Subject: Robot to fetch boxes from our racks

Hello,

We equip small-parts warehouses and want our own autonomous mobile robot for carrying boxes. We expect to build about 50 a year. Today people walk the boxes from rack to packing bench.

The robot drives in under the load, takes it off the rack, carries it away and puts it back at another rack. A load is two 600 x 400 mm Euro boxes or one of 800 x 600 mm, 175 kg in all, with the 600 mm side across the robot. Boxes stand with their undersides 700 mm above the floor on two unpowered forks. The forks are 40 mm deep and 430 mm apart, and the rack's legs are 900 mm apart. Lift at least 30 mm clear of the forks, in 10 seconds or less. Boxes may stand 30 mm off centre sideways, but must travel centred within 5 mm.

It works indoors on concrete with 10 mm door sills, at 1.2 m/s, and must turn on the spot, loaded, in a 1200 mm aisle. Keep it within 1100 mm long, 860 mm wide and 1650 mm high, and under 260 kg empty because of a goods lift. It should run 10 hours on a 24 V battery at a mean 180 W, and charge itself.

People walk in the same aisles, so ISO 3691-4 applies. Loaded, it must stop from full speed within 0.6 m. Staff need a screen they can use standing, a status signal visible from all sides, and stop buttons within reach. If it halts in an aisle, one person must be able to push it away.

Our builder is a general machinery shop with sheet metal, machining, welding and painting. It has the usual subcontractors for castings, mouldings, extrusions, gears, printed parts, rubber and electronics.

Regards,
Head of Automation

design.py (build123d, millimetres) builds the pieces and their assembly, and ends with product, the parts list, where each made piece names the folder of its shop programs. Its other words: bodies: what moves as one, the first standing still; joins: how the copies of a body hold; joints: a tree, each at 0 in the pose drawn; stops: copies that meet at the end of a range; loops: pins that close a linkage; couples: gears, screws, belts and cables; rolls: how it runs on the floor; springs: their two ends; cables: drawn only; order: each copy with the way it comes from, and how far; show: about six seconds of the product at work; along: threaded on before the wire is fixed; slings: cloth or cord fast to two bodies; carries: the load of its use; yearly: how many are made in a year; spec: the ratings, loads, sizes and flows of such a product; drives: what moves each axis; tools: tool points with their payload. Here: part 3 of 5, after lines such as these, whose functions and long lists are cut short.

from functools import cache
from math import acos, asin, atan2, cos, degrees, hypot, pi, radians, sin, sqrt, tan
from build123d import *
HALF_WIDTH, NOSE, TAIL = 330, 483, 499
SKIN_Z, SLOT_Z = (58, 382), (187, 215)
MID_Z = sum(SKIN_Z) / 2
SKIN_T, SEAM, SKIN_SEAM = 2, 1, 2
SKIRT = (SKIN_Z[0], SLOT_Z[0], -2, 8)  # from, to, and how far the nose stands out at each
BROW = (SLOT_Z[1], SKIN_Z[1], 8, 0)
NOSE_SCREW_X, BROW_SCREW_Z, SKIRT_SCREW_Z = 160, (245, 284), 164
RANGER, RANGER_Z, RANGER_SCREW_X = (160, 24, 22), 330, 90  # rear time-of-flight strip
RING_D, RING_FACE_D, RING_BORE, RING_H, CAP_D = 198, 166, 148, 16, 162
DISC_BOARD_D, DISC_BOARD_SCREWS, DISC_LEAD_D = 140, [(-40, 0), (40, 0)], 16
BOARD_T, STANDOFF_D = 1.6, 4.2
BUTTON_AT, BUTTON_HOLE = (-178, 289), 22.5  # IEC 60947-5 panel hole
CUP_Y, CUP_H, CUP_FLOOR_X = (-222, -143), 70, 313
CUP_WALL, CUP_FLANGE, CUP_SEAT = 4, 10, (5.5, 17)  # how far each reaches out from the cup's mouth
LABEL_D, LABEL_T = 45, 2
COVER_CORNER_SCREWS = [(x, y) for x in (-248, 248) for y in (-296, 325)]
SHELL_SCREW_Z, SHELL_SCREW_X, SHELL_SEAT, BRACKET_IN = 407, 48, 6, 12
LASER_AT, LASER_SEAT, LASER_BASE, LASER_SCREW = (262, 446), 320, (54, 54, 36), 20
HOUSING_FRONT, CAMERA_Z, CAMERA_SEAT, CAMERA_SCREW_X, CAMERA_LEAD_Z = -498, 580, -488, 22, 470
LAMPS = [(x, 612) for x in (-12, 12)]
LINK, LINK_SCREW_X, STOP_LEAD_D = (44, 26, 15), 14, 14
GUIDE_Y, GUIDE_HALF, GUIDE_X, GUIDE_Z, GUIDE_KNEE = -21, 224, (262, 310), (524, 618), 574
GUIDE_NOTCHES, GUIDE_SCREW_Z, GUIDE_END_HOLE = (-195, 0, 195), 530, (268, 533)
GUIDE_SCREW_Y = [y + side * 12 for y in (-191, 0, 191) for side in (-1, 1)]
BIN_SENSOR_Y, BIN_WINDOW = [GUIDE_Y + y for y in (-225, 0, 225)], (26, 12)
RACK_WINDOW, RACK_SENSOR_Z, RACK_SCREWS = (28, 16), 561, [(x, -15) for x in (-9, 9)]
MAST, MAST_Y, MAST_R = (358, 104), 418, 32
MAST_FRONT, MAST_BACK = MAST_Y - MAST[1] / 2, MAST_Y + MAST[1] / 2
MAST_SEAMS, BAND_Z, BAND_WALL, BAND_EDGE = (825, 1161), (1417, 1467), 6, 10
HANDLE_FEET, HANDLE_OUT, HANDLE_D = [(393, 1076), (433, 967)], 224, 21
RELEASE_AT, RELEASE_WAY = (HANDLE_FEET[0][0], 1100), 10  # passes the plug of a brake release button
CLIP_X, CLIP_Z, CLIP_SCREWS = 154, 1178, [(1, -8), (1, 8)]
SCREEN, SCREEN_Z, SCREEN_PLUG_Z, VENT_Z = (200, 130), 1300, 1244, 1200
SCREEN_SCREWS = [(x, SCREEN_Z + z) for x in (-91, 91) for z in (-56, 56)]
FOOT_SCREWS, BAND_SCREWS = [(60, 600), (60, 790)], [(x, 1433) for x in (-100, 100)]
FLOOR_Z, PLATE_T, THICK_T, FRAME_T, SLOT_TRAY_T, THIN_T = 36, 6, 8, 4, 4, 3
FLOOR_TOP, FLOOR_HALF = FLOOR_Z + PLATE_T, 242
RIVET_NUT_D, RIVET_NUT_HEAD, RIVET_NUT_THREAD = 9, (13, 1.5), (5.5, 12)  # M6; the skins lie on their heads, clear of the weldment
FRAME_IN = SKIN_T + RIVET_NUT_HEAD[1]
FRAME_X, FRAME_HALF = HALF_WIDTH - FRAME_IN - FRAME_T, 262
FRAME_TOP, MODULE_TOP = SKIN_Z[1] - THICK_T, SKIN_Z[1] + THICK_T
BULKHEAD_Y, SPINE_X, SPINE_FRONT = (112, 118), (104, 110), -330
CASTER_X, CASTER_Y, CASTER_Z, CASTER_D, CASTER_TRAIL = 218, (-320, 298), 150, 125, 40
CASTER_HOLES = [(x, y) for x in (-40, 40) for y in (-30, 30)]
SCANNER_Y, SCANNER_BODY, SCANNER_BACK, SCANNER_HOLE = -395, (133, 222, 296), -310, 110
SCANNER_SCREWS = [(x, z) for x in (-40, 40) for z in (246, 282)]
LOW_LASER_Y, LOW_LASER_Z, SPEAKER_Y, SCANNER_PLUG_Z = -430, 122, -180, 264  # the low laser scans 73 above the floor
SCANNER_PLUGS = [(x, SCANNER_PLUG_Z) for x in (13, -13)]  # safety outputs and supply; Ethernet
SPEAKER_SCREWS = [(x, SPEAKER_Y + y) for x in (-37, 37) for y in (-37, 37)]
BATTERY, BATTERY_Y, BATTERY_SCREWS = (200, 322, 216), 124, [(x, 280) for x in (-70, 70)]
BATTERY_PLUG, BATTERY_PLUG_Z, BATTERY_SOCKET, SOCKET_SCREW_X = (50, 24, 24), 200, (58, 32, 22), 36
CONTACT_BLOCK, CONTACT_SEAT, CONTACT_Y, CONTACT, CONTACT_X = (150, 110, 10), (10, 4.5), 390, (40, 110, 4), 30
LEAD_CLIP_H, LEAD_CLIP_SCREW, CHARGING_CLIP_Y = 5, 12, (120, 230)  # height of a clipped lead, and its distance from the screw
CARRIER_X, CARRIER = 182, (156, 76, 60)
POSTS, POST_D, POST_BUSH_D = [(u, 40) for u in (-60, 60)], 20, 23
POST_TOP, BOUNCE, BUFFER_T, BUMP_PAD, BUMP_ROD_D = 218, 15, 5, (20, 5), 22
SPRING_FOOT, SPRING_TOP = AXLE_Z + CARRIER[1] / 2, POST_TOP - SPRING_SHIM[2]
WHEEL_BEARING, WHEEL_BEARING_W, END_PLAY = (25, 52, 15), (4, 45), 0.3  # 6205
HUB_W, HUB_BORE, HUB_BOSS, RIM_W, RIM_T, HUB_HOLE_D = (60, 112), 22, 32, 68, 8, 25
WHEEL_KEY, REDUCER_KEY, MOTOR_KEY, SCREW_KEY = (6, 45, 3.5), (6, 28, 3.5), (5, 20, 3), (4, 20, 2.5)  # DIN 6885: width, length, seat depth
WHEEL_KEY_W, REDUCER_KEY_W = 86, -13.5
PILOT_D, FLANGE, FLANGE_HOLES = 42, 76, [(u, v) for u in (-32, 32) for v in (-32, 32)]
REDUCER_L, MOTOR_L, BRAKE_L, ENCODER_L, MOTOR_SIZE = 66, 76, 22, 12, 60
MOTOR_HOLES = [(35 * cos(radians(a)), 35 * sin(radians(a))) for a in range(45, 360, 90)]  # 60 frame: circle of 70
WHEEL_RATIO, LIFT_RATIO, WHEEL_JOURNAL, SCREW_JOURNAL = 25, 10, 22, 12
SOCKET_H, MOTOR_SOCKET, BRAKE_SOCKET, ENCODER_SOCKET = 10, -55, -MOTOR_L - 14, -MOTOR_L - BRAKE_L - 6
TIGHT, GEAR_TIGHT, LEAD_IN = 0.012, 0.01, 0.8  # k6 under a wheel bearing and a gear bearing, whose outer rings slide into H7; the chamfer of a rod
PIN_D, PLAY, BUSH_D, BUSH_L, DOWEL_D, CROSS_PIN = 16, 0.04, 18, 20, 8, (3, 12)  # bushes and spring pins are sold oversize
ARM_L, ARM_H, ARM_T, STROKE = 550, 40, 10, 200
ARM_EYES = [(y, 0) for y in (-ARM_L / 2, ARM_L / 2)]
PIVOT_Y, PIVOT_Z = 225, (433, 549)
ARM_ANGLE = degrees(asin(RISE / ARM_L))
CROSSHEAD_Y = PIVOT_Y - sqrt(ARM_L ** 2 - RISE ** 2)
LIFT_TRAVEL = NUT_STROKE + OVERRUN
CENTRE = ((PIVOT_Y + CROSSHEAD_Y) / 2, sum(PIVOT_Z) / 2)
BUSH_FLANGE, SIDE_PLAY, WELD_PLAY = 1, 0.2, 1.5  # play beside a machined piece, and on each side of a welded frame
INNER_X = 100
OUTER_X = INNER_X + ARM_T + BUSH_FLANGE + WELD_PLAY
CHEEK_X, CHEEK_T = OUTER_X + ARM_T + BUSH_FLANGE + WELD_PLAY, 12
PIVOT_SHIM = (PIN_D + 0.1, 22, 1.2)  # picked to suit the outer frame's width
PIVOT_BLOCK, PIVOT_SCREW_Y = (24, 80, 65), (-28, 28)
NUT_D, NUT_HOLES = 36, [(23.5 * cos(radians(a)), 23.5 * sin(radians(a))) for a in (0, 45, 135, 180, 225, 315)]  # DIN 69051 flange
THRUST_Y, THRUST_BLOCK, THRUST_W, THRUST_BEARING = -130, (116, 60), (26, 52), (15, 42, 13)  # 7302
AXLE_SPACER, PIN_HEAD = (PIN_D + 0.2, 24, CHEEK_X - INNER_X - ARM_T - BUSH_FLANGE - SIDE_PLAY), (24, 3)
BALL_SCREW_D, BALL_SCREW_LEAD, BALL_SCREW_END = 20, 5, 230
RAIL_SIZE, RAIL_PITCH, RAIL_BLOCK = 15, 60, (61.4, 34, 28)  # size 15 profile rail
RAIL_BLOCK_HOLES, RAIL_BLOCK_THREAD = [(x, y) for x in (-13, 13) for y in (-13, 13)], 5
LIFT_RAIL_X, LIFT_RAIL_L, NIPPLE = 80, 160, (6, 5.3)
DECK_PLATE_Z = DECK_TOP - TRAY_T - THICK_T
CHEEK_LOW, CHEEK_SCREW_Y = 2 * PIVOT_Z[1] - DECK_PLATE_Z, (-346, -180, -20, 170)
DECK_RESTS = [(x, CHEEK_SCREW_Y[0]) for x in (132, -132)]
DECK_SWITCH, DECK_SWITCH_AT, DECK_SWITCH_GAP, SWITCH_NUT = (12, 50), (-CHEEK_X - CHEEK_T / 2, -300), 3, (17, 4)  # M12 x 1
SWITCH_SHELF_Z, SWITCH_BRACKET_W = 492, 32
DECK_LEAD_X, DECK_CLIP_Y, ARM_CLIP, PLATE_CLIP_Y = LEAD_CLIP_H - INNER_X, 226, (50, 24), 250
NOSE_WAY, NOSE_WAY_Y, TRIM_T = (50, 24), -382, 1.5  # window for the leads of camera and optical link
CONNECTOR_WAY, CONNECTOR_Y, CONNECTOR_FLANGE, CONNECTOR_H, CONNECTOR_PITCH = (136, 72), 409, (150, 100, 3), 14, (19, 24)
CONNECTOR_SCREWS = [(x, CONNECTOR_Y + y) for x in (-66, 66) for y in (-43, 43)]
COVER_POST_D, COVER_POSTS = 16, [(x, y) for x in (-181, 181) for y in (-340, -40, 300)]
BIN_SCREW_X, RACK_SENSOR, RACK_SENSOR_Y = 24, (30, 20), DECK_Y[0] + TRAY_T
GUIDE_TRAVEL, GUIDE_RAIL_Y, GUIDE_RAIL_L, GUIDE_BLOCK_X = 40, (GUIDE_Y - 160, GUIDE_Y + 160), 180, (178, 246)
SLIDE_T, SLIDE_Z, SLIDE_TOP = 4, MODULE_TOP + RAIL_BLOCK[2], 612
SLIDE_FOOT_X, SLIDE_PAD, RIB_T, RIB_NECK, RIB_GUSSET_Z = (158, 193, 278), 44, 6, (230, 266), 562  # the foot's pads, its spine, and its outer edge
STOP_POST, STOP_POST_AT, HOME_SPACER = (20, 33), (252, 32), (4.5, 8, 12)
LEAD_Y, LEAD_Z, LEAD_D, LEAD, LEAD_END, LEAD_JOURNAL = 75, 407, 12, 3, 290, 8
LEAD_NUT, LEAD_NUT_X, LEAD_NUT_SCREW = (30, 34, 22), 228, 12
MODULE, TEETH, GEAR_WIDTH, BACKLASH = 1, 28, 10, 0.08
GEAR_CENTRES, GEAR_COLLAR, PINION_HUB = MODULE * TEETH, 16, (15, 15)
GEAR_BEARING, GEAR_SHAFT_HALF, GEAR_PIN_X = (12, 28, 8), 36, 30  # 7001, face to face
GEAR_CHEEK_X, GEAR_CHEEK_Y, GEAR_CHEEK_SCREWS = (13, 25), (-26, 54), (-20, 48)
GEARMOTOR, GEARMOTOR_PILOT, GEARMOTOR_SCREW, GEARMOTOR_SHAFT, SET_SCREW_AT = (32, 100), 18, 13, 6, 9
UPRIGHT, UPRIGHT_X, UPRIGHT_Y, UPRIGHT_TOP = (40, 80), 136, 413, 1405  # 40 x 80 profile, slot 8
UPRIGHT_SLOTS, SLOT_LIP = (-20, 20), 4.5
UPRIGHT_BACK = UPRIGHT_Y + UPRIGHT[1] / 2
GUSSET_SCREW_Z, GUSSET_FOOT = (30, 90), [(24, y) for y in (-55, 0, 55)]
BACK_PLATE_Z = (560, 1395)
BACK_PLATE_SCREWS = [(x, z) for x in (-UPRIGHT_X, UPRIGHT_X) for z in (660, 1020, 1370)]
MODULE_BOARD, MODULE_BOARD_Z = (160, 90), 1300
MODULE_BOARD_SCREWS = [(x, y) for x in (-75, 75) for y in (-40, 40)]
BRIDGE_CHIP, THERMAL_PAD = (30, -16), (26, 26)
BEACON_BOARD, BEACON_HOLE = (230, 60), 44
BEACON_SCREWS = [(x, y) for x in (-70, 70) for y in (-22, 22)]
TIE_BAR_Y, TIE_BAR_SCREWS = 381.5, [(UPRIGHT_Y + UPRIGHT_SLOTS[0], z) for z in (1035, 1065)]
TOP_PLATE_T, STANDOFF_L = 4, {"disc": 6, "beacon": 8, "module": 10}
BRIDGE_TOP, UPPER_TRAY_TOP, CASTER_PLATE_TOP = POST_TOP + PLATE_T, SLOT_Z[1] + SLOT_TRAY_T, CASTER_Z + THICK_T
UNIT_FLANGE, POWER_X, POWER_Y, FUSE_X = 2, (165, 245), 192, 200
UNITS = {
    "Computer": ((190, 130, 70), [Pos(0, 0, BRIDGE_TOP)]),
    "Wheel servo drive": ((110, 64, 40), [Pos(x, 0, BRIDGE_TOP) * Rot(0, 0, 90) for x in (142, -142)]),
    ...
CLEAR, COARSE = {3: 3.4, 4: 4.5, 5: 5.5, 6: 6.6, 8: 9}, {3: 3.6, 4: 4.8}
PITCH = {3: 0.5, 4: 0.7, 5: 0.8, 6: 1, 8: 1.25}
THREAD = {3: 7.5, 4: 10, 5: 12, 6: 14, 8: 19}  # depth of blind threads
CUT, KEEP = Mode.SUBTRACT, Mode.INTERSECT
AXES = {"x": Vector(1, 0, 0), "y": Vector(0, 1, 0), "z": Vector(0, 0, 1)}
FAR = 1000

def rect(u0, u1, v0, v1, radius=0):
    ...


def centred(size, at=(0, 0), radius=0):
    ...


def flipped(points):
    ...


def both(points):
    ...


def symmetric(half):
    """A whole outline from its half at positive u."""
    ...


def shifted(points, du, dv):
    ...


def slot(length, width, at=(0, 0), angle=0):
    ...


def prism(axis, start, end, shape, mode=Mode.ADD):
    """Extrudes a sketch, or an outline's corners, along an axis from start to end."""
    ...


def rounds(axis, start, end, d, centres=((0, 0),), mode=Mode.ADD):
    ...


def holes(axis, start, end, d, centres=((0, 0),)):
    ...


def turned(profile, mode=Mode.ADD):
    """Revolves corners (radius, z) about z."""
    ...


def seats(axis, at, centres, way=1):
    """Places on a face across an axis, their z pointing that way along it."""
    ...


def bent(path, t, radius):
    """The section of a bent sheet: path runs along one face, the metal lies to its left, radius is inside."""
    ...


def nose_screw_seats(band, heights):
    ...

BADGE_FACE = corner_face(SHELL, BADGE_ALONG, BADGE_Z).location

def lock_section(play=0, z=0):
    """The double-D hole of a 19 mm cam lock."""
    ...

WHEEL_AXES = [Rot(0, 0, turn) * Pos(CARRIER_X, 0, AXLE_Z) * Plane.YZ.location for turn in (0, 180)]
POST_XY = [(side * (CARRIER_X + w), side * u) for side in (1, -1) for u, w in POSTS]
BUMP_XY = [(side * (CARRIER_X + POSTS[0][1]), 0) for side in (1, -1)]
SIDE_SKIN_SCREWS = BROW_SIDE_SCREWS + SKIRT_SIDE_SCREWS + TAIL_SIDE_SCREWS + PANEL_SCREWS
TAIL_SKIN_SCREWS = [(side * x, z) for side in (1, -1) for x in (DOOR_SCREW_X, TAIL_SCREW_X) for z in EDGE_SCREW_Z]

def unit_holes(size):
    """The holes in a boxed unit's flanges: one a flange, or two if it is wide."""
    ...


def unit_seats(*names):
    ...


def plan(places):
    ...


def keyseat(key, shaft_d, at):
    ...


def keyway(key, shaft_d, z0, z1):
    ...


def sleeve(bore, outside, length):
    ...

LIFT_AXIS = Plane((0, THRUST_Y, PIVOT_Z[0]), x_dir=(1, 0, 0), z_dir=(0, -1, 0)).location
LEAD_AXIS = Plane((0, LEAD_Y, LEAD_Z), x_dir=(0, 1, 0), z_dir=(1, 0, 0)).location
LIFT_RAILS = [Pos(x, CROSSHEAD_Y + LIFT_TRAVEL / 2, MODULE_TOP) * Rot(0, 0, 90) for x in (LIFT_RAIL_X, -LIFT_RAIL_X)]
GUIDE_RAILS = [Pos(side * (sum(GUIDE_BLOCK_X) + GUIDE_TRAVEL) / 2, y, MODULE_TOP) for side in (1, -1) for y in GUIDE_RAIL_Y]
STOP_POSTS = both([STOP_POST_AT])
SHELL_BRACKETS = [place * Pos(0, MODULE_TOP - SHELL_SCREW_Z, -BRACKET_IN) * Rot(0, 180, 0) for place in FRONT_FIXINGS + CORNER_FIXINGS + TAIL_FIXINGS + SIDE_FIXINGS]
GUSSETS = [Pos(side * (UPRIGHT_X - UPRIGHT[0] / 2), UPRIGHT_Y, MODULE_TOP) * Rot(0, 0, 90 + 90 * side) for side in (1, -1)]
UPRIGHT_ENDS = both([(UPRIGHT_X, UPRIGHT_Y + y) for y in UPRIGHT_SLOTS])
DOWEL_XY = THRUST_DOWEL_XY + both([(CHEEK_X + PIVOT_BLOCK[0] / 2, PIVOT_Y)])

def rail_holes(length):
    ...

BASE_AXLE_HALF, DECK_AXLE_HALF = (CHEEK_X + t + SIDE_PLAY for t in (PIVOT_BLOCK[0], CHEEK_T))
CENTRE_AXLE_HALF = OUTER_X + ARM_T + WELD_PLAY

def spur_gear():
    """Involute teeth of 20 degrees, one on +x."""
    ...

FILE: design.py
def make_gear_shaft():
    """Takes a lead screw in each end."""
    journal, shoulder, end = (GEAR_BEARING[0] + GEAR_TIGHT) / 2, GEAR_CHEEK_X[0], GEAR_SHAFT_HALF
    half = [(GEAR_COLLAR / 2, shoulder), (journal, shoulder), (journal, end - 0.5), (journal - 0.5, end), (LEAD_JOURNAL / 2, end)]
    with BuildPart() as shaft:
        prism("z", -GEAR_WIDTH / 2, GEAR_WIDTH / 2, spur_gear())
        turned([*half, *[(r, -z) for r, z in half[::-1]]])
        holes("z", -end, end, LEAD_JOURNAL)
        holes("y", -end, end, CROSS_PIN[0], [(0, z) for z in (-GEAR_PIN_X, GEAR_PIN_X)])
    return shaft.part


def make_pinion():
    with BuildPart() as pinion:
        prism("z", -GEAR_WIDTH / 2, GEAR_WIDTH / 2, spur_gear())
        rounds("z", 0, PINION_HUB[1], PINION_HUB[0])
        holes("z", -GEAR_WIDTH, PINION_HUB[1], GEARMOTOR_SHAFT)
        holes("x", 0, PINION_HUB[0], 4, [(0, SET_SCREW_AT)])
    return pinion.part


def make_gear_cheek():
    """Its inner face is z = 0; even about y = 0, so that it serves both sides. It is pushed up to its bearing before its screws are tightened."""
    thick, half = GEAR_CHEEK_X[1] - GEAR_CHEEK_X[0], LEAD_Z - MODULE_TOP
    with BuildPart() as cheek:
        prism("z", 0, thick, rect(*GEAR_CHEEK_Y, -half, half))
        holes("z", 0, thick, GEAR_BEARING[1] - 4)
        turned([(0, 0), (GEAR_BEARING[1] / 2 + 0.5, 0), (GEAR_BEARING[1] / 2 - 0.5, 1), (0, 1)], CUT)
        holes("z", 0, GEAR_BEARING[2], GEAR_BEARING[1])
        holes("z", 0, thick, GEARMOTOR_PILOT, [(GEAR_CENTRES, 0)])
        holes("z", 0, thick, CLEAR[3], [(GEAR_CENTRES, v) for v in (-GEARMOTOR_SCREW, GEARMOTOR_SCREW)])
        holes("y", -half, half, CLEAR[5], [(u, thick / 2) for u in GEAR_CHEEK_SCREWS])
    return cheek.part


SLIDE_X = GUIDE_X[1] - SKIN_T
SLIDE_FLOOR_SCREWS = [hole for y in GUIDE_RAIL_Y for x in GUIDE_BLOCK_X for hole in shifted(RAIL_BLOCK_HOLES, x, y)]
SLIDE_FLOOR_SCREWS += [(LEAD_NUT_X, LEAD_Y + y) for y in (-LEAD_NUT_SCREW, LEAD_NUT_SCREW)]
GUIDE_SCREWS = [(y, GUIDE_SCREW_Z) for y in GUIDE_SCREW_Y]


def make_slide_foot():
    """Rides on two blocks of each rail; the ends of its slot are the guide's stops. Turned over, it serves the other side."""
    (pad, spine, outer), (x, y) = SLIDE_FOOT_X, STOP_POST_AT
    front, back = GUIDE_RAIL_Y[0] - SLIDE_PAD / 2, GUIDE_RAIL_Y[1] + SLIDE_PAD / 2
    with BuildPart() as foot:
        prism("z", -SLIDE_T / 2, SLIDE_T / 2, [(pad, front, 4), (outer, front, 4), (outer, back, 4), (pad, back, 4), (pad, back - SLIDE_PAD, 4),
                                               (spine, back - SLIDE_PAD, 10), (spine, front + SLIDE_PAD, 10), (pad, front + SLIDE_PAD, 4)])
        prism("z", -SLIDE_T, SLIDE_T, slot(GUIDE_TRAVEL + STOP_POST[0], STOP_POST[0] + 2, (x - GUIDE_TRAVEL / 2, y)), CUT)
        holes("z", -SLIDE_T, SLIDE_T, CLEAR[4], SLIDE_FLOOR_SCREWS)
    return foot.part


def make_slide_rib():
    """Stands over a rail, rises through the top cover, and backs the guide's ramp."""
    (inner, outer), low, bar, head = RIB_NECK, SLIDE_Z + SLIDE_T, SLIDE_X - SLIDE_T, GUIDE_Z[0] + 1
    with BuildPart() as rib:
        prism("y", -RIB_T / 2, RIB_T / 2, [(SLIDE_FOOT_X[0] + 4, low), (outer, low), (outer, head, 1), (bar, head), (bar, SLIDE_TOP), (outer, SLIDE_TOP - bar + outer),
                                           (outer, RIB_GUSSET_Z), (GUIDE_X[0] - 4, RIB_GUSSET_Z, 4), (inner, head + 8, 4), (inner, head - 25, 20),
                                           (SLIDE_FOOT_X[0] + 4, low + 8, 4)])
    return rib.part


def make_slide_bar():
    """Joins the ribs' heads, and takes the guide's screws."""
    with BuildPart() as bar:
        prism("x", SLIDE_X - SLIDE_T, SLIDE_X, rect(8 - GUIDE_HALF, GUIDE_HALF - 8, GUIDE_Z[0], SLIDE_TOP, 4))
        holes("x", SLIDE_X - SLIDE_T, SLIDE_X, 4, GUIDE_SCREWS)
    return bar.part


# ==== Mast frame
def upright_section():
    """Outline and hollow of a 40 x 80 profile with six slots of 8."""
    def groove(origin, along):
        inward = AXES["z"].cross(Vector(along))
        half = [(4.1, 0), (4.1, SLOT_LIP), (10, SLOT_LIP), (10, 6.5), (4, 13)]
        return [tuple(Vector(origin) + Vector(along) * u + inward * v)[:2] for u, v in [*flipped(half), *half[::-1]]]
    x, y = UPRIGHT[0] / 2, UPRIGHT[1] / 2
    half = [(-x, -y, 3), *groove((0, -y), (1, 0)), (x, -y, 3), *groove((x, UPRIGHT_SLOTS[0]), (0, 1)), *groove((x, UPRIGHT_SLOTS[1]), (0, 1))]
    return half + [(-p[0], -p[1], *p[2:]) for p in half], [(-6, -13), (6, -13), (16, -5), (16, 5), (6, 13), (-6, 13), (-16, 5), (-16, -5)]


def make_upright():
    length, (outside, hollow) = UPRIGHT_TOP - MODULE_TOP, upright_section()
    with BuildPart() as upright:
        prism("z", 0, length, outside)
        prism("z", 0, length, hollow, CUT)
        ends = [(0, y) for y in UPRIGHT_SLOTS]
        holes("z", 0, length, 8 - PITCH[8], ends)
        holes("x", -FAR, FAR, RELEASE_WAY, shifted([RELEASE_AT], -UPRIGHT_Y, -MODULE_TOP))
        holes("z", 0, THREAD[8], 8, ends)
        holes("z", length - THREAD[8], length, 8, ends)
    return upright.part


def make_gusset():
    with BuildPart() as gusset:
        prism("y", -70, 70, bent([(0, 110), (0, 0), (36, 0)], FRAME_T, FRAME_T))
        prism("x", 0, 36, symmetric([(70, 0), (70, 24), (34, 110, 8)]), KEEP)
        holes("x", 0, FRAME_T, CLEAR[6], [(y, z) for y in UPRIGHT_SLOTS for z in GUSSET_SCREW_Z])
        holes("z", 0, FRAME_T, CLEAR[6], GUSSET_FOOT)
    return gusset.part


def make_back_plate():
    """Braces the uprights, and carries the mast's electrics and the screen."""
    with BuildPart() as plate:
        prism("y", 0, FRAME_T, rect(-UPRIGHT_X - 12, UPRIGHT_X + 12, *BACK_PLATE_Z, 6))
        for z0, z1 in ((630, 760), (820, 1050), (VENT_Z - 24, VENT_Z + 24)):
            prism("y", 0, FRAME_T, rect(-90, 90, z0, z1, 20), CUT)
        prism("y", 0, FRAME_T, centred((40, 14), (0, SCREEN_PLUG_Z), 4), CUT)
        holes("y", 0, FRAME_T, CLEAR[6], BACK_PLATE_SCREWS)
        holes("y", 0, FRAME_T, 4, SCREEN_SCREWS + both(FOOT_SCREWS) + [(p.position.X, p.position.Z) for p in unit_seats("Network switch", "Antenna")])
        holes("y", 0, FRAME_T, STANDOFF_D, shifted(MODULE_BOARD_SCREWS, 0, MODULE_BOARD_Z))
    return plate.part


def make_tie_bar():
    """The module board's leads are tied to it, so that they don't hang by their plugs."""
    face, (low, high) = UPRIGHT_X - UPRIGHT[0] / 2, (z for _, z in TIE_BAR_SCREWS)
    with BuildPart() as bar:
        prism("z", low - 10, high + 10, bent([(-72, TIE_BAR_Y), (face, TIE_BAR_Y), (face, TIE_BAR_Y + 22)], SKIN_T, SKIN_T))
        for x in range(-63, 64, 9):
            prism("y", TIE_BAR_Y, TIE_BAR_Y + SKIN_T, slot(12, 4, (x, (low + high) / 2), 90), CUT)
        holes("x", face - SKIN_T, face, CLEAR[6], TIE_BAR_SCREWS)
    return bar.part


def make_mast_top_plate():
    """Ties the uprights' tops; the light band is screwed to its flange."""
    wall, front, half = MAST_BACK + 1 - BAND_WALL, UPRIGHT_Y - UPRIGHT[1] / 2, UPRIGHT_X + UPRIGHT[0] / 2
    top = UPRIGHT_TOP + TOP_PLATE_T
    with BuildPart() as plate:
        prism("z", UPRIGHT_TOP, top, rect(-half, half, front, UPRIGHT_BACK, 14))
        prism("x", -114, 114, bent([(UPRIGHT_BACK, UPRIGHT_TOP), (wall, UPRIGHT_TOP), (wall, BAND_SCREWS[0][1] + 10)], TOP_PLATE_T, TOP_PLATE_T))
        holes("z", UPRIGHT_TOP, top, CLEAR[8], UPRIGHT_ENDS)
        holes("z", UPRIGHT_TOP, top, BEACON_HOLE, [(0, MAST_Y)])
        holes("z", UPRIGHT_TOP, top, STANDOFF_D, shifted(BEACON_SCREWS, 0, MAST_Y))
        holes("y", wall - TOP_PLATE_T, wall, 4, BAND_SCREWS)
    return plate.part


# ==== Circuit boards, bare
def board(shape, screws, lead_hole=0):
    with BuildPart() as laminate:
        prism("z", 0, BOARD_T, shape)
        holes("z", 0, BOARD_T, 3.2, screws)
        if lead_hole:
            holes("z", 0, BOARD_T, lead_hole)
    return laminate.part


def make_disc_board():
    with BuildSketch() as disc:
        Circle(DISC_BOARD_D / 2)
    return board(disc.sketch, DISC_BOARD_SCREWS, DISC_LEAD_D)


def make_beacon_board():
    return board(centred(BEACON_BOARD), BEACON_SCREWS, BEACON_HOLE)


def make_module_board():
    return board(centred(MODULE_BOARD), MODULE_BOARD_SCREWS)


# ==== Bought parts, to their catalogue sizes
CAP, BUTTON, SUNK, TAPPING = "ISO4762", "ISO7380", "ISO10642", "TAPPING"
CAP_HEAD = {3: 5.5, 4: 7, 5: 8.5, 6: 10, 8: 13}
BUTTON_HEAD = {3: 5.7, 4: 7.6, 5: 9.5, 6: 10.5, 8: 14}


@cache
def screw(kind, d, length):
    r = d / 2
    if kind == CAP:
        top, head = d, [(r, 0), (CAP_HEAD[d] / 2, 0), (CAP_HEAD[d] / 2, 0.9 * d), (0.45 * CAP_HEAD[d], d)]
    elif kind == BUTTON:
        top, head = 0.55 * d, [(r, 0), (BUTTON_HEAD[d] / 2, 0), (BUTTON_HEAD[d] / 2, 0.1 * d), (0.42 * BUTTON_HEAD[d], 0.32 * d), (0.4 * d, 0.55 * d)]
    elif kind == SUNK:
        top, head = 0, [(r, -0.62 * d), (1.12 * d, 0)]
    else:
        top, head = 0.83 * d, [(r, 0), (0.95 * d, 0), (0.95 * d, 0.48 * d), (0.62 * d, 0.83 * d)]
    tip = [(0.1 * d, -length), (r, 0.8 * d - length)] if kind == TAPPING else [(0.8 * r, -length), (r, 0.1 * d - length)]
    with BuildPart() as part:
        turned([(0, -length), *tip, *head, (0, top)])
        with BuildSketch(Plane.XY.offset(top)):
            RegularPolygon((0.4 if kind == CAP else 0.3) * d, 6, major_radius=False)
        extrude(amount=-0.35 * d, mode=CUT)
    return part.part


def make_thermal_pad():
    """Leads the motor bridge's heat from the module board into the back plate."""
    with BuildPart() as pad:
        prism("z", FRAME_T - STANDOFF_L["module"], 0, centred(THERMAL_PAD, BRIDGE_CHIP))
    return pad.part

def rod(d, length, lead_in=0.3):
    with BuildPart() as pin:
        rounds("z", 0, length, d)
        chamfer(pin.edges().filter_by(GeomType.CIRCLE), lead_in)
    return pin.part


def make_rivet_nut():
    """Its head bears on z = 0."""
    # The fold that it throws up behind the plate is left out
    (head, thick), (start, end), shank = RIVET_NUT_HEAD, RIVET_NUT_THREAD, RIVET_NUT_D / 2
    with BuildPart() as nut:
        turned([(3, -end), (shank - 0.5, -end), (shank, 0.5 - end), (shank, 0), (head / 2, 0), (head / 2, thick), (3.7, thick), (3.7, -start), (3, -start)])
    return nut.part


def make_lead_clip(d):
    """Holds a lead of that diameter along y, and lies on z = 0."""
    with BuildPart() as clip:
        prism("z", 0, 1, rect(-1, LEAD_CLIP_SCREW + 6, -5, 5))
        prism("y", -5, 5, rect(-1, 1, 0, LEAD_CLIP_H))
        rounds("y", -5, 5, d + 2.4, [(0, LEAD_CLIP_H)])
        holes("y", -5, 5, d + 0.4, [(0, LEAD_CLIP_H)])
        holes("z", 0, 1, CLEAR[4], [(LEAD_CLIP_SCREW, 0)])
    return clip.part


def make_nose_edge_trim():
    """Lines a window in the module plate, whose top is z = 0."""
    grown = lambda by: centred([side + 2 * by for side in NOSE_WAY], (0, NOSE_WAY_Y), 8 + by)
    with BuildPart() as trim:
        prism("z", -THICK_T, 0, grown(0))
        prism("z", 0, TRIM_T, grown(3))
        prism("z", -THICK_T, TRIM_T, grown(-TRIM_T), CUT)
    return trim.part


def make_module_connector():
    """Sockets on both faces part the top module's leads from the base's; the module plate's top is z = 0."""
    with BuildPart() as connector:
        prism("z", 0, CONNECTOR_FLANGE[2], centred(CONNECTOR_FLANGE[:2], (0, CONNECTOR_Y), 4))
        prism("z", -THICK_T - CONNECTOR_H, CONNECTOR_FLANGE[2] + CONNECTOR_H, centred([side - 2 for side in CONNECTOR_WAY], (0, CONNECTOR_Y), 7))
        holes("z", 0, CONNECTOR_FLANGE[2], CLEAR[4], CONNECTOR_SCREWS)
    return connector.part


def bearing_rings(size):
    bore, outside, width = size
    parting = bore + 0.32 * (outside - bore)
    return sleeve(bore, parting, width), sleeve(parting + 0.1, outside, width)


def make_key(key):
    """Lies on x = 0, along z."""
    with BuildPart() as part:
        prism("x", 0, key[0], slot(key[1], key[0], angle=90))
    return part.part


def make_flanged_bush():
    with BuildPart() as bush:
        bore = PIN_D / 2 + 0.03
        turned([(bore, -ARM_T), (BUSH_D / 2, -ARM_T), (BUSH_D / 2, 0), (12, 0), (12, BUSH_FLANGE), (bore, BUSH_FLANGE)])
    return bush.part


def make_bump_pad():
    with BuildPart() as pad:
        turned([(0, 0), (BUMP_PAD[0] / 2, 0), (0.42 * BUMP_PAD[0], -BUMP_PAD[1]), (0, -BUMP_PAD[1])])
    return pad.part


def make_slot_nut():
    """Bears under the slot's lips at z = 0; its sprung ball presses on the slot's floor, so that it stays where it is set."""
    with BuildPart() as nut:
        prism("y", -11, 11, symmetric([(5, -5.5), (6.8, -3), (6.8, 0), (3.8, 0), (3.8, 3)]))
        with Locations((0, 7.5, -6)):
            Sphere(2.5)
        holes("z", -6, 3, 6)
    return nut.part


def make_reducer_case():
    """Its face is z = 0, with the motor behind."""
    with BuildPart() as case:
        prism("z", -8, 0, centred((FLANGE, FLANGE), radius=7))
        rounds("z", 0, 3, PILOT_D - PLAY)
        rounds("z", -REDUCER_L, 0, MOTOR_SIZE)
        prism("z", -REDUCER_L, 12 - REDUCER_L, centred((MOTOR_SIZE, MOTOR_SIZE), radius=5))
        turned([(0, 3), (16, 3), (16, -6), (23, -6), (23, -36), (18, -36), (18, 3.5 - REDUCER_L), (25, 3.5 - REDUCER_L), (25, -REDUCER_L), (0, -REDUCER_L)], CUT)
        holes("z", -8, 0, CLEAR[5], FLANGE_HOLES)
        holes("z", -REDUCER_L, 11 - REDUCER_L, 5, MOTOR_HOLES)
    return case.part


def make_reducer_output(journal, key):
    """The planet carrier, with a keyed hollow shaft."""
    with BuildPart() as output:
        turned([(0, -31), (6.1, -31), (6.1, -35.8), (22, -35.8), (22, -6.2), (15.95, -6.2), (15.95, 2), (journal / 2, 2), (journal / 2, -30), (0, -30)])
        keyway(key, journal, -30, 2)
    return output.part


def make_reducer_input():
    """The sun shaft, keyed to the motor's."""
    with BuildPart() as hub:
        turned([(0, -31.1), (6, -31.1), (6, -35.9), (12, -35.9), (12, 5 - REDUCER_L), (7, 5 - REDUCER_L), (7, 27 - REDUCER_L), (0, 27 - REDUCER_L)])
        keyway(MOTOR_KEY, 14, 5 - REDUCER_L, 27 - REDUCER_L)
    return hub.part


def make_motor_stator():
    """Its face is z = 0."""
    with BuildPart() as motor:
        prism("z", -MOTOR_L, 0, centred((MOTOR_SIZE, MOTOR_SIZE), radius=5))
        rounds("z", 0, 3, 50 - PLAY)
        for u, v in MOTOR_HOLES:
            prism("z", -MOTOR_L, -8, centred((20, 20), (1.2 * u, 1.2 * v), 5), CUT)
        holes("z", -8, 0, CLEAR[5], MOTOR_HOLES)
        turned([(0, 3), (7.05, 3), (7.05, -10), (16.5, -10), (16.5, 10 - MOTOR_L), (5.05, 10 - MOTOR_L), (5.05, -MOTOR_L), (0, -MOTOR_L)], CUT)
        prism("y", MOTOR_SIZE / 2, MOTOR_SIZE / 2 + SOCKET_H, centred((20, 16), (0, MOTOR_SOCKET), 3))
    return motor.part


def make_motor_rotor():
    """Keyed shaft, magnets, brake disc and code disc."""
    brake, code = -MOTOR_L - 6, -MOTOR_L - BRAKE_L - 5
    with BuildPart() as rotor:
        turned([(0, 27), (7, 27), (7, -10.2), (10, -10.2), (10, -13), (16, -13), (16, 13 - MOTOR_L), (8, 13 - MOTOR_L), (8, 10.2 - MOTOR_L), (5, 10.2 - MOTOR_L),
                (5, brake + 3), (21, brake + 3), (21, brake),
                (5, brake), (5, code + 1), (15, code + 1), (15, code), (0, code)])
        prism("x", 4, 9, slot(MOTOR_KEY[1], MOTOR_KEY[0], (0, 16), 90))
    return rotor.part


def make_motor_brake():
    front, back = -MOTOR_L, -MOTOR_L - BRAKE_L
    with BuildPart() as brake:
        turned([(22, front), (29, front), (29, back), (5.3, back), (5.3, front - 6.3), (22, front - 6.3)])
        prism("y", 27, MOTOR_SIZE / 2 + SOCKET_H, centred((12, 10), (0, BRAKE_SOCKET), 2))
    return brake.part


def make_motor_encoder():
    front = -MOTOR_L - BRAKE_L
    back = front - ENCODER_L
    with BuildPart() as encoder:
        turned([(17, front), (26, front), (26, back, 3), (0, back), (0, back + 4), (17, back + 4)])
        prism("y", 24, MOTOR_SIZE / 2 + SOCKET_H, centred((14, 8), (0, ENCODER_SOCKET), 2))
    return encoder.part


def make_caster_plate():
    """Its top is z = 0."""
    with BuildPart() as plate:
        prism("z", -4, 0, centred((100, 80), radius=8))
        turned([(0, -4), (35, -4), (35, -12), (10, -12), (10, -20.2), (16, -20.2), (16, -23), (0, -23)])
        holes("z", -4, 0, CLEAR[8], CASTER_HOLES)
    return plate.part


def make_caster_fork():
    axle = CASTER_D / 2 - CASTER_Z
    with BuildPart() as fork:
        turned(rect(10.05, 33, -20, -12))
        for side in (-1, 1):
            prism("x", side * 20, side * 23, [(-22, -19), (22, -19), (CASTER_TRAIL + 18, axle - 14, 12), (CASTER_TRAIL - 16, axle - 14, 12)])
        rounds("x", -23, 23, 12, [(CASTER_TRAIL, axle)])
        for side in (-1, 1):
            rounds("x", side * 23, side * 29, 18, [(CASTER_TRAIL, axle)])
    return fork.part


def make_caster_wheel():
    half = [(6.05, 19.8), (14, 19.8), (14, 10), (CASTER_D / 2 - 14, 10), (CASTER_D / 2 - 12, 16), (CASTER_D / 2, 16, 5)]
    with BuildPart() as wheel:
        turned([*half, *[(p[0], -p[1], *p[2:]) for p in half[::-1]]])
    return wheel.part


def make_battery():
    width, length, height = BATTERY
    back, top = BATTERY_Y + length, FLOOR_TOP + height
    with BuildPart() as battery:
        prism("y", BATTERY_Y, back, rect(-width / 2, width / 2, FLOOR_TOP, top, 6))
        prism("y", back - 4, back, rect(-90, 90, top - 6, BATTERY_SCREWS[0][1] + 14, 5))
        holes("y", back - 4, back, CLEAR[6], BATTERY_SCREWS)
        prism("z", 170, 186, bent([(55, back), (55, back + 24), (-55, back + 24), (-55, back)], 8, 4))  # handle
        prism("y", BATTERY_Y - BATTERY_PLUG[2], BATTERY_Y, centred(BATTERY_PLUG[:2], (0, BATTERY_PLUG_Z), 4))
        chamfer(battery.faces().sort_by(Axis.Y)[0].edges(), 3)
    return battery.part


def make_battery_socket():
    """The pack's plug enters it as the pack slides home; the bulkhead's face is y = 0."""
    # Its power and charge pins, which close both poles on the pack, are left out
    width, height, depth = BATTERY_SOCKET
    with BuildPart() as socket:
        prism("y", -THIN_T, 0, centred((2 * SOCKET_SCREW_X + 14, height), radius=4))
        prism("y", -depth, 0, centred((width, height), radius=4))
        prism("y", BATTERY_Y - BATTERY_PLUG[2] - BULKHEAD_Y[0] - 1, 0, centred((BATTERY_PLUG[0] + 1, BATTERY_PLUG[1] + 1), radius=4), CUT)
        holes("y", -THIN_T, 0, CLEAR[4], both([(SOCKET_SCREW_X, 0)]))
    return socket.part


def make_unit(name):
    """A ribbed box with two flanges, and a row of keyed sockets on top."""
    size = length, width, height = UNITS[name][0]
    with BuildPart() as unit:
        prism("z", 0, UNIT_FLANGE, centred((length + 26, width), radius=2))
        holes("z", 0, UNIT_FLANGE, CLEAR[4], unit_holes(size))
        if width < 20:
            prism("z", 0, height, centred((length, width), radius=2))
        else:
            prism("z", 0, height - 6, centred((length, width), radius=3))
            prism("z", 0, height, centred((length - 8, 14), radius=1))
            for v in range(14, int(width / 2) - 3, 8):
                for side in (-1, 1):
                    prism("z", 0, height - 2, centred((length - 8, 2), (0, side * v)))
    return unit.part


def make_deck_switch():
    """Its sensing face is z = 0."""
    d, length = DECK_SWITCH
    with BuildPart() as switch:
        turned([(0, 0), (d / 2 - 0.5, 0), (d / 2, -0.5), (d / 2, 5 - length), (d / 2 - 1, 5 - length), (d / 2 - 1, -length), (0, -length)])
    return switch.part


def make_switch_nut():
    with BuildPart() as nut:
        with BuildSketch():
            RegularPolygon(SWITCH_NUT[0] / 2, 6, major_radius=False, rotation=30)
            Circle(DECK_SWITCH[0] / 2, mode=CUT)
        extrude(amount=SWITCH_NUT[1])
    return nut.part


def make_speaker():
    with BuildPart() as speaker:
        prism("z", 0, 5, centred((88, 88), radius=7))
        turned([(0, 5), (42, 5), (26, 22), (32, 22), (32, 42), (0, 42)])
        turned([(0, 0), (37, 0), (12, 16), (0, 12)], CUT)
        holes("z", 0, 5, 4, shifted(SPEAKER_SCREWS, 0, -SPEAKER_Y))
    return speaker.part


def make_safety_scanner():
    """Hangs upside down; its axis is x = y = 0."""
    width, low, high = SCANNER_BODY
    back = SCANNER_BACK - SCANNER_Y
    with BuildPart() as scanner:
        prism("z", low, high, symmetric([(width / 2, -56, 50), (width / 2, back, 6)]))
        holes("y", back - 10, back, 5, SCANNER_SCREWS)
        rounds("y", back, back + 14, 16, SCANNER_PLUGS)
    return scanner.part


def make_scanner_window():
    with BuildPart() as window:
        turned([(0, SCANNER_BODY[1]), (51, SCANNER_BODY[1]), (42, SLOT_Z[0] + 4), (46, SLOT_Z[0] + 4), (46, SLOT_Z[0] - 6), (0, SLOT_Z[0] - 6)])
    return window.part


def make_laser():
    with BuildPart() as laser:
        prism("z", 0, LASER_BASE[2], centred(LASER_BASE[:2], radius=3))
        turned([(0, LASER_BASE[2]), (21, LASER_BASE[2]), (24.5, 62), (26.5, 62), (26.5, 70, 3), (0, 70)])
        holes("z", 0, 9, 4, [(0, v) for v in (-LASER_SCREW, LASER_SCREW)])
    return laser.part


def make_ranger():
    with BuildPart() as strip:
        prism("z", -RANGER[2], 0, centred(RANGER[:2], radius=2))
        prism("z", 0, SKIN_T, centred((2 * RANGER_SCREW_X + 16, RANGER[1] + 4), radius=3))
        holes("z", 0, SKIN_T, CLEAR[4], both([(RANGER_SCREW_X, 0)]))
        holes("z", 1, SKIN_T, 14, [(x, 0) for x in (-55, 0, 55)])
    return strip.part


def make_optical_link():
    with BuildPart() as link:
        prism("z", 0, LINK[2], centred(LINK[:2], radius=2))
        holes("z", LINK[2] - 1, LINK[2], 9, both([(8, 0)]))
        holes("z", 0, 9, 4, both([(LINK_SCREW_X, 0)]))
    return link.part


def make_camera():
    """Seats on z = 0, and looks down z."""
    with BuildPart() as camera:
        prism("z", 0, UNIT_FLANGE, centred((2 * CAMERA_SCREW_X + 10, 20), radius=2))
        prism("z", 0, 12, centred((30, 20), radius=2))
        turned([(0, 0), (6, 0), (6, -9, 4), (0, -9)])
        holes("z", 0, UNIT_FLANGE, CLEAR[3], both([(CAMERA_SCREW_X, 0)]))
    return camera.part


def make_lamp():
    with BuildPart() as lamp:
        turned([(0, 0), (2.9, 0), (2.9, 1), (2.5, 1), (2.5, 8.6, 2.3), (0, 8.6)])
        prism("z", -4, 0, centred((3, 0.5)))
    return lamp.part


def make_bin_sensor():
    """Hangs under z = 0 by two ears."""
    with BuildPart() as sensor:
        prism("z", -3, 0, centred((2 * BIN_SCREW_X + 10, 14), radius=2))
        prism("z", -12, 0, centred((36, 16), radius=2))
        holes("z", -3, 0, CLEAR[4], both([(BIN_SCREW_X, 0)]))
        prism("z", 0, THICK_T - 0.5, centred((BIN_WINDOW[0] - 2, BIN_WINDOW[1] - 2), radius=2))
    return sensor.part


def make_rack_sensor():
    """Its face is y = 0, and its beam is at z = 0."""
    width, depth = RACK_SENSOR
    with BuildPart() as sensor:
        prism("y", 0, depth, rect(-width / 2, width / 2, -20, 12, 2))
        holes("y", 0, 8, 3, RACK_SCREWS)
    return sensor.part


def make_stop_button():
    """The red mushroom; the panel's face is z = 0."""
    with BuildPart() as button:
        turned([(0, 11), (15.5, 11), (17, 23), (20, 24), (20, 29, 2), (0, 30)])
    return button.part


def make_stop_stem():
    with BuildPart() as stem:
        turned([(0, -16), (11, -16), (11, 0), (14.5, 0), (14.5, 11), (0, 11)])
    return stem.part


def make_stop_switch():
    """Two opening contacts behind a ring nut, which bears on z = 0."""
    with BuildPart() as switch:
        rounds("z", -14, 0, 30)
        prism("z", -38, -14, centred((30, 30), radius=3))
        holes("z", -17, 0, 22)
    return switch.part


def make_screen():
    depth = MAST_BACK - UPRIGHT_BACK - FRAME_T
    corners = shifted(SCREEN_SCREWS, 0, -SCREEN_Z)
    with BuildPart() as screen:
        prism("z", 0, depth, centred(SCREEN, radius=6))
        prism("z", depth - 1, depth, centred((154, 92)), CUT)
        rounds("z", depth, depth + 2, 16, [(-88, v) for v in (-28, 0, 28)])  # key switch, on and off
        holes("z", 0, depth, CLEAR[4], corners)
        holes("z", 8, depth, 8, corners)
    return screen.part


def make_hatch_lock():
    """The hatch's face is y = 0."""
    with BuildPart() as lock:
        rounds("y", -3, 0, 26)
        chamfer(lock.edges().filter_by(GeomType.CIRCLE).sort_by(Axis.Y)[0], 2)
        prism("y", 0, 14, lock_section())
        holes("y", -3, -1.5, 13)
        prism("y", -3, 3, centred((2, 8)), CUT)
    return lock.part


def make_lock_cam():
    """With its nut; the hatch's back is y = 0."""
    with BuildPart() as cam:
        rounds("y", 0, 5.3, 27)
        prism("y", 3.3, 5.3, rect(-9, 9, 0, 38, 4))
        prism("y", 0, 6, lock_section(), CUT)
    return cam.part


def make_ball_screw():
    journal, seat = (SCREW_JOURNAL - PLAY) / 2, THRUST_BEARING[0] / 2
    with BuildPart() as spindle:
        turned([(0, -27), (journal - 0.5, -27), (journal, -26.5), (journal, 14), (seat, 14), (seat, THRUST_W[1]), (BALL_SCREW_D / 2, THRUST_W[1]),
                (BALL_SCREW_D / 2, BALL_SCREW_END - 1), (BALL_SCREW_D / 2 - 1, BALL_SCREW_END), (0, BALL_SCREW_END)])
        keyseat(SCREW_KEY, SCREW_JOURNAL, REDUCER_KEY_W)
    return spindle.part


def make_ball_nut():
    """Its flange bears on z = 0."""
    with BuildPart() as nut:
        turned([(BALL_SCREW_D / 2 + 0.05, -41), ((NUT_D - PLAY) / 2, -41), ((NUT_D - PLAY) / 2, 0), (29, 0), (29, 10), (BALL_SCREW_D / 2 + 0.05, 10)])
        prism("z", -41, 10, centred((60, 44)), KEEP)
        holes("z", 0, 10, CLEAR[6], NUT_HOLES)
    return nut.part


def rail_section(play=0):
    half, waist = RAIL_SIZE / 2 + play, RAIL_SIZE / 2 - 1.5 + play
    return symmetric([(half, 0), (half, 5.5 + play), (waist, 7 + play), (waist, 9 - play), (half, 10.5 - play), (half, RAIL_SIZE + play)])


def make_rail(length):
    with BuildPart() as rail:
        prism("x", -length / 2, length / 2, rail_section())
        holes("z", 0, RAIL_SIZE, CLEAR[4], rail_holes(length))
        holes("z", RAIL_SIZE - 5.3, RAIL_SIZE, 7.5, rail_holes(length))
    return rail.part


def make_rail_block():
    length, width, height = RAIL_BLOCK
    with BuildPart() as block:
        prism("x", -length / 2, length / 2, rect(-width / 2, width / 2, 4.3, height, 1))
        prism("x", -length / 2, length / 2, rail_section(0.04), CUT)
        rounds("x", -length / 2, -length / 2 - NIPPLE[1], NIPPLE[0], [(0, height - 5)])
        holes("z", height - RAIL_BLOCK_THREAD, height, 4, RAIL_BLOCK_HOLES)
    return block.part


def make_lead_screw():
    """z runs from the robot's middle."""
    journal, start = (LEAD_JOURNAL - PLAY) / 2, GEAR_SHAFT_HALF - 20
    with BuildPart() as spindle:
        turned([(0, start), (journal - 0.5, start), (journal, start + 0.5), (journal, GEAR_SHAFT_HALF), (LEAD_D / 2, GEAR_SHAFT_HALF), (LEAD_D / 2, LEAD_END - 1),
                (LEAD_D / 2 - 1, LEAD_END), (0, LEAD_END)])
        holes("y", -LEAD_D, LEAD_D, CROSS_PIN[0], [(0, GEAR_PIN_X)])
    return spindle.part


def make_lead_nut():
    length, width, height = LEAD_NUT
    with BuildPart() as nut:
        prism("x", -length / 2, length / 2, centred((width, height), radius=1))
        holes("x", -length, length, LEAD_D + 0.1)
        holes("z", height / 2 - 8, height / 2, 4, [(0, y) for y in (-LEAD_NUT_SCREW, LEAD_NUT_SCREW)])
    return nut.part


def make_gearmotor():
    """Its face is z = 0, its body up z."""
    d, length = GEARMOTOR
    with BuildPart() as motor:
        turned([(GEARMOTOR_SHAFT / 2 + 0.05, -2), ((GEARMOTOR_PILOT - PLAY) / 2, -2), ((GEARMOTOR_PILOT - PLAY) / 2, 0), (d / 2, 0), (d / 2, 32), (d / 2 - 0.5, 32),
                (d / 2 - 0.5, length - 14),
                (d / 2 - 2, length - 14), (d / 2 - 2, length), (0, length), (0, 20), (GEARMOTOR_SHAFT / 2 + 0.05, 20)])
        holes("z", 0, 10, 3, [(0, v) for v in (-GEARMOTOR_SCREW, GEARMOTOR_SCREW)])
    return motor.part


def make_gearmotor_shaft():
    tip = -GEAR_CHEEK_X[1] - GEAR_WIDTH / 2
    with BuildPart() as shaft:
        rounds("z", tip, 19.8, GEARMOTOR_SHAFT - 0.02)
        prism("z", tip, -6, rect(GEARMOTOR_SHAFT / 2 - 0.5, 5, -5, 5), CUT)
    return shaft.part


def make_set_screw():
    with BuildPart() as grub:
        turned([(0, 0), (2, 0), (2, -4.5), (1.5, -5), (0, -5)])
    return grub.part


# ==== Where the copies go; of a pair, the left one comes first
SIDES = (1, -1)
TURNS = [Rot(0, 0, 0), Rot(0, 0, 180)]
UP_DOWN = Rot(180, 0, 0)


def on_sides(x, centres, way=1):
    """Places on the faces at +x and -x, looking out (or in, if way is -1)."""
    return [place for side in SIDES for place in seats("x", side * x, centres, side * way)]


def within(frames, places):
    return [frame * place for frame in frames for place in places]


def other_side(place):
    """The mirror image of a place on a face, for a piece that is even about its own y."""
    face = Plane(place)
    image = lambda v: (-v.X, v.Y, v.Z)
    return Plane(image(face.origin), x_dir=image(-face.x_dir), z_dir=image(face.z_dir)).location


DRIVE_AXES = [*WHEEL_AXES, LIFT_AXIS]
MOTORS = within(DRIVE_AXES, [Pos(0, 0, -REDUCER_L)])
CASTERS = [Pos(side * CASTER_X, y, CASTER_Z) for y in CASTER_Y for side in SIDES]
DISCS = on_sides(HALF_WIDTH, [(0, MID_Z)])
BUTTONS = on_sides(CUP_FLOOR_X + LABEL_T, [BUTTON_AT]) + [Pos(0, MAST_Y, BAND_Z[1])]
BADGES = [BADGE_FACE, other_side(BADGE_FACE)]
CLIPS = [Pos(side * CLIP_X, MAST_FRONT, CLIP_Z) * Rot(0, 90 - 90 * side, 0) for side in SIDES]
HANDLE_TILT = degrees(atan2(HANDLE_FEET[1][0] - HANDLE_FEET[0][0], HANDLE_FEET[0][1] - HANDLE_FEET[1][1]))
INNER_ARMS, OUTER_ARMS = (Pos(0, *CENTRE) * Rot(way * ARM_ANGLE, 0, 0) for way in (1, -1))
BASE_PIVOT, DECK_PIVOT, ROLLER_AT = (PIVOT_Y, PIVOT_Z[0]), (PIVOT_Y, PIVOT_Z[1]), (CROSSHEAD_Y, PIVOT_Z[1])
AXLE_ENDS = on_sides(BASE_AXLE_HALF, [BASE_PIVOT]) + on_sides(DECK_AXLE_HALF, [DECK_PIVOT]) + on_sides(DECK_AXLE_HALF, [ROLLER_AT])
CENTRE_ENDS = on_sides(CENTRE_AXLE_HALF, [CENTRE])
LEAD_ENDS = [LEAD_AXIS, LEAD_AXIS * UP_DOWN]
GEARMOTOR_AXIS = LEAD_AXIS * Pos(GEAR_CENTRES, 0, 0)
PINION = GEARMOTOR_AXIS * Rot(0, 0, 180 / TEETH)
GUSSET_SEATS = [(UPRIGHT_Y + y, MODULE_TOP + z) for y in UPRIGHT_SLOTS for z in GUSSET_SCREW_Z]
UPRIGHT_IN, UPRIGHT_OUT = UPRIGHT_X - UPRIGHT[0] / 2, UPRIGHT_X + UPRIGHT[0] / 2
DISC_BOARDS = within(DISCS, [Pos(0, 0, STANDOFF_L["disc"] - SKIN_T)])
BEACON_AT = Pos(0, MAST_Y, UPRIGHT_TOP + STANDOFF_L["beacon"])
MODULE_BOARD_AT = Pos(0, UPRIGHT_BACK + FRAME_T - STANDOFF_L["module"], MODULE_BOARD_Z) * Rot(90, 0, 0)
CONTACTS_Z = FLOOR_Z - CONTACT_BLOCK[2] - CONTACT[2]
SHELL_SEATS = Pos(0, 0, -SHELL_SEAT)
SKIN_SEATS = {"Upper slot tray-1": nose_screw_seats(BROW, BROW_SCREW_Z), "Lower slot tray-1": nose_screw_seats(SKIRT, [SKIRT_SCREW_Z]),
              **{f"Side frame-{k + 1}": seats("x", side * HALF_WIDTH, SIDE_SKIN_SCREWS, side) for k, side in enumerate(SIDES)},
              "Rear plate-1": seats("y", TAIL, TAIL_SKIN_SCREWS)}
CLIP_SEAT = Pos(LEAD_CLIP_SCREW, 0, 1)
POST_ENDS = seats("z", FLOOR_Z, POST_XY, -1) + seats("z", BRIDGE_TOP, POST_XY)
DECK_SWITCH_FACE = Pos(*DECK_SWITCH_AT, CHEEK_LOW - DECK_SWITCH_GAP)
CROSSHEAD_PINS = on_sides(OUTER_X, [(CROSSHEAD_Y, PIVOT_Z[0])])
GUIDE_BLOCKS = [Pos(side * x, y, MODULE_TOP) * turn for side in SIDES for x, turn in zip(GUIDE_BLOCK_X, TURNS[::side]) for y in GUIDE_RAIL_Y]

PLACES = {
    "Bulkhead": [Pos(0, y, 0) for y in (-BULKHEAD_Y[1], BULKHEAD_Y[0])],
    **dict.fromkeys(("Front spine", "Rear spine"), [Pos(x, 0, 0) for x in (SPINE_X[0], -SPINE_X[1])]),
    "Front caster plate": within([Pos(0, 0, CASTER_Z + THICK_T / 2)], [UP_DOWN, Rot(0, 0, 180)]),
    "Rear caster plate": within([Pos(0, 0, CASTER_Z + THICK_T / 2)], [Rot(0, 0, 0), Rot(0, 180, 0)]),
    "Side frame": [Pos(x, 0, 0) for x in (FRAME_X, -FRAME_X - FRAME_T)],
    "Cup seat": [Pos(x, 0, 0) for x in (FRAME_X - FRAME_T, -FRAME_X)],
    **dict.fromkeys(("Caster plate", "Caster fork"), CASTERS),
    "Caster wheel": within(CASTERS, [Pos(0, CASTER_TRAIL, CASTER_D / 2 - CASTER_Z) * Rot(0, 90, 0)]),
    "Rivet nut": [seat * Pos(0, 0, -FRAME_IN) for row in SKIN_SEATS.values() for seat in row],
    "Charging lead clip": [Pos(side * CONTACT_X, y, FLOOR_Z) * turn * UP_DOWN for side, turn in zip(SIDES, TURNS) for y in CHARGING_CLIP_Y],
    "Charging contact": [Pos(side * CONTACT_X, CONTACT_Y, CONTACTS_Z) for side in SIDES],
    **dict.fromkeys(("Guide post", "Droop buffer"), [Pos(x, y, FLOOR_TOP) for x, y in POST_XY]),
    "Post washer": POST_ENDS,
    "Suspension spring": [Pos(x, y, SPRING_FOOT) for x, y in POST_XY],
    "Spring shim": [Pos(x, y, SPRING_TOP) for x, y in POST_XY],
    **dict.fromkeys(("Bump rod", "Bump pad"), [Pos(x, y, SPRING_FOOT + BOUNCE + BUMP_PAD[1]) for x, y in BUMP_XY]),
    **dict.fromkeys(("Wheel carrier", "Wheel shaft", "Wheel hub", "Tread", "Wheel reducer", "Wheel reducer output", "Wheel reducer input"), WHEEL_AXES),
    "Post bush": within(WHEEL_AXES, [place for way in SIDES for place in seats("y", way * CARRIER[1] / 2, POSTS, -way)]),
    **dict.fromkeys(("Wheel bearing inner", "Wheel bearing outer"), within(WHEEL_AXES, [Pos(0, 0, w) for w in WHEEL_BEARING_W])),
    "Bearing cap": within(WHEEL_AXES, [Pos(0, 0, CARRIER[2])]),
    "Reducer key": within(WHEEL_AXES, [Pos(WHEEL_JOURNAL / 2 - REDUCER_KEY[2], 0, REDUCER_KEY_W)]),
    "Wheel key": within(WHEEL_AXES, [Pos(HUB_BORE / 2 - WHEEL_KEY[2], 0, WHEEL_KEY_W)]),
    "Wheel washer": within(WHEEL_AXES, [Pos(0, 0, HUB_W[1])]),
    **dict.fromkeys(("Motor stator", "Motor rotor", "Motor brake", "Motor encoder"), MOTORS),
    **{name: places for name, (_, places) in UNITS.items()},
    "Side laser": on_sides(LASER_SEAT, [LASER_AT]),
    "Rear skin": [Rot(0, 0, 0), Pos(0, 0, 2 * MID_Z) * Rot(0, 180, 0)],
    "Wheel panel": [Pos(side * (HALF_WIDTH - SKIN_T / 2), 0, 0) for side in SIDES],
    "Button cup": [Pos(side * CUP_FLOOR_X, *BUTTON_AT) * Rot(0, 90 - 90 * side, 0) for side in SIDES],
    "Light ring": DISCS,
    "Light cap": within(DISCS, [Pos(0, 0, RING_H - SKIN_T)]),
    "Disc standoff": within(DISCS, [Pos(u, v, -SKIN_T) for u, v in DISC_BOARD_SCREWS]),
    "Disc board": DISC_BOARDS,
    "Stop label": on_sides(CUP_FLOOR_X, [BUTTON_AT]),
    **dict.fromkeys(("Stop button", "Stop stem"), BUTTONS),
    "Stop switch": [place * Pos(0, 0, -grip) for place, grip in zip(BUTTONS, (LABEL_T + CUP_WALL, LABEL_T + CUP_WALL, BAND_WALL))],
    "Lift rail": LIFT_RAILS,
    "Guide rail": GUIDE_RAILS,
    "Rail block": within(LIFT_RAILS, [Pos(-LIFT_TRAVEL / 2, 0, 0)]) + GUIDE_BLOCKS,
    "Stop post": [Pos(x, y, MODULE_TOP) for x, y in STOP_POSTS],
    "Dowel": [Pos(x, y, MODULE_TOP - THICK_T) for x, y in DOWEL_XY],
    "Deck rest": [Pos(x, y, MODULE_TOP) for x, y in DECK_RESTS],
    "Switch nut": [Pos(*DECK_SWITCH_AT, z) for z in (SWITCH_SHELF_Z + THIN_T, SWITCH_SHELF_Z - SWITCH_NUT[1])],
    "Home spacer": [Pos(x, y, MODULE_TOP) for x, y in plan(unit_seats("Home switch"))],
    "Deck lead clip": [Pos(DECK_LEAD_X, PLATE_CLIP_Y, MODULE_TOP), INNER_ARMS * Pos(-INNER_X, *ARM_CLIP) * Rot(0, 90, 0),
                       Pos(DECK_LEAD_X, DECK_CLIP_Y, DECK_PLATE_Z) * UP_DOWN],
    **dict.fromkeys(("Thrust bearing inner", "Thrust bearing outer"), [LIFT_AXIS * Pos(0, 0, THRUST_W[0] + k * THRUST_BEARING[2]) for k in range(2)]),
    "Pivot block": [Pos(side * (CHEEK_X + PIVOT_BLOCK[0] / 2), PIVOT_Y, MODULE_TOP) for side in SIDES],
    "Scissor arm": [arms * Pos(x, 0, 0) for arms, at in ((INNER_ARMS, INNER_X), (OUTER_ARMS, OUTER_X)) for x in (at, -at - ARM_T)],
    "Arm bush": within([INNER_ARMS], on_sides(INNER_X + ARM_T, ARM_EYES)) + within([OUTER_ARMS], on_sides(OUTER_X + ARM_T, ARM_EYES)),
    "Crosshead pin": CROSSHEAD_PINS,
    "Pivot shim": on_sides(CHEEK_X - PIVOT_SHIM[2], [BASE_PIVOT]),
    "Centre bush": on_sides(INNER_X, [CENTRE]) + on_sides(OUTER_X, [CENTRE]),
    "Centre washer": CENTRE_ENDS,
    "Deck axle": seats("x", -DECK_AXLE_HALF, [DECK_PIVOT, ROLLER_AT]),
    "Axle spacer": on_sides(CHEEK_X - AXLE_SPACER[2], [DECK_PIVOT]),
    "Track roller": on_sides(CHEEK_X, [ROLLER_AT]),
    "Axle washer": AXLE_ENDS,
    "Deck cheek": [Pos(side * (CHEEK_X + CHEEK_T / 2), 0, 0) for side in SIDES],
    "Bin sensor": [Pos(0, y, DECK_PLATE_Z) for y in BIN_SENSOR_Y],
    **dict.fromkeys(("Gear cheek", "Gear bearing inner", "Gear bearing outer"), within(LEAD_ENDS, [Pos(0, 0, GEAR_CHEEK_X[0])])),
    "Cross pin": [Pos(side * GEAR_PIN_X, LEAD_Y, LEAD_Z - CROSS_PIN[1] / 2) for side in SIDES],

    "Slide foot": [Pos(0, 0, SLIDE_Z + SLIDE_T / 2) * Rot(0, 90 - 90 * side, 0) for side in SIDES],
    "Slide rib": [Pos(0, y, 0) * turn for turn in TURNS for y in GUIDE_RAIL_Y],
    **dict.fromkeys(("Slide bar", "Guide plate", "Guide ramp"), within([Pos(0, GUIDE_Y, 0)], TURNS)),
    "Shell bracket": SHELL_BRACKETS,
    "Cover post": [Pos(x, y, MODULE_TOP) for x, y in COVER_POSTS + COVER_CORNER_SCREWS],
    "Badge": BADGES,
    "Lamp": seats("y", CAMERA_SEAT + 1, LAMPS, -1),
    "Upright": [Pos(side * UPRIGHT_X, UPRIGHT_Y, MODULE_TOP) for side in SIDES],
    "Lead grommet": on_sides(UPRIGHT_IN, [RELEASE_AT]),
    "Gusset": GUSSETS,
    "Slot nut": [*on_sides(UPRIGHT_IN + SLOT_LIP, GUSSET_SEATS, -1), *seats("y", UPRIGHT_BACK - SLOT_LIP, BACK_PLATE_SCREWS),
                 *on_sides(UPRIGHT_OUT - SLOT_LIP, HANDLE_FEET), *seats("x", UPRIGHT_IN + SLOT_LIP, TIE_BAR_SCREWS, -1)],
    "Handle spacer": on_sides(UPRIGHT_OUT, HANDLE_FEET),
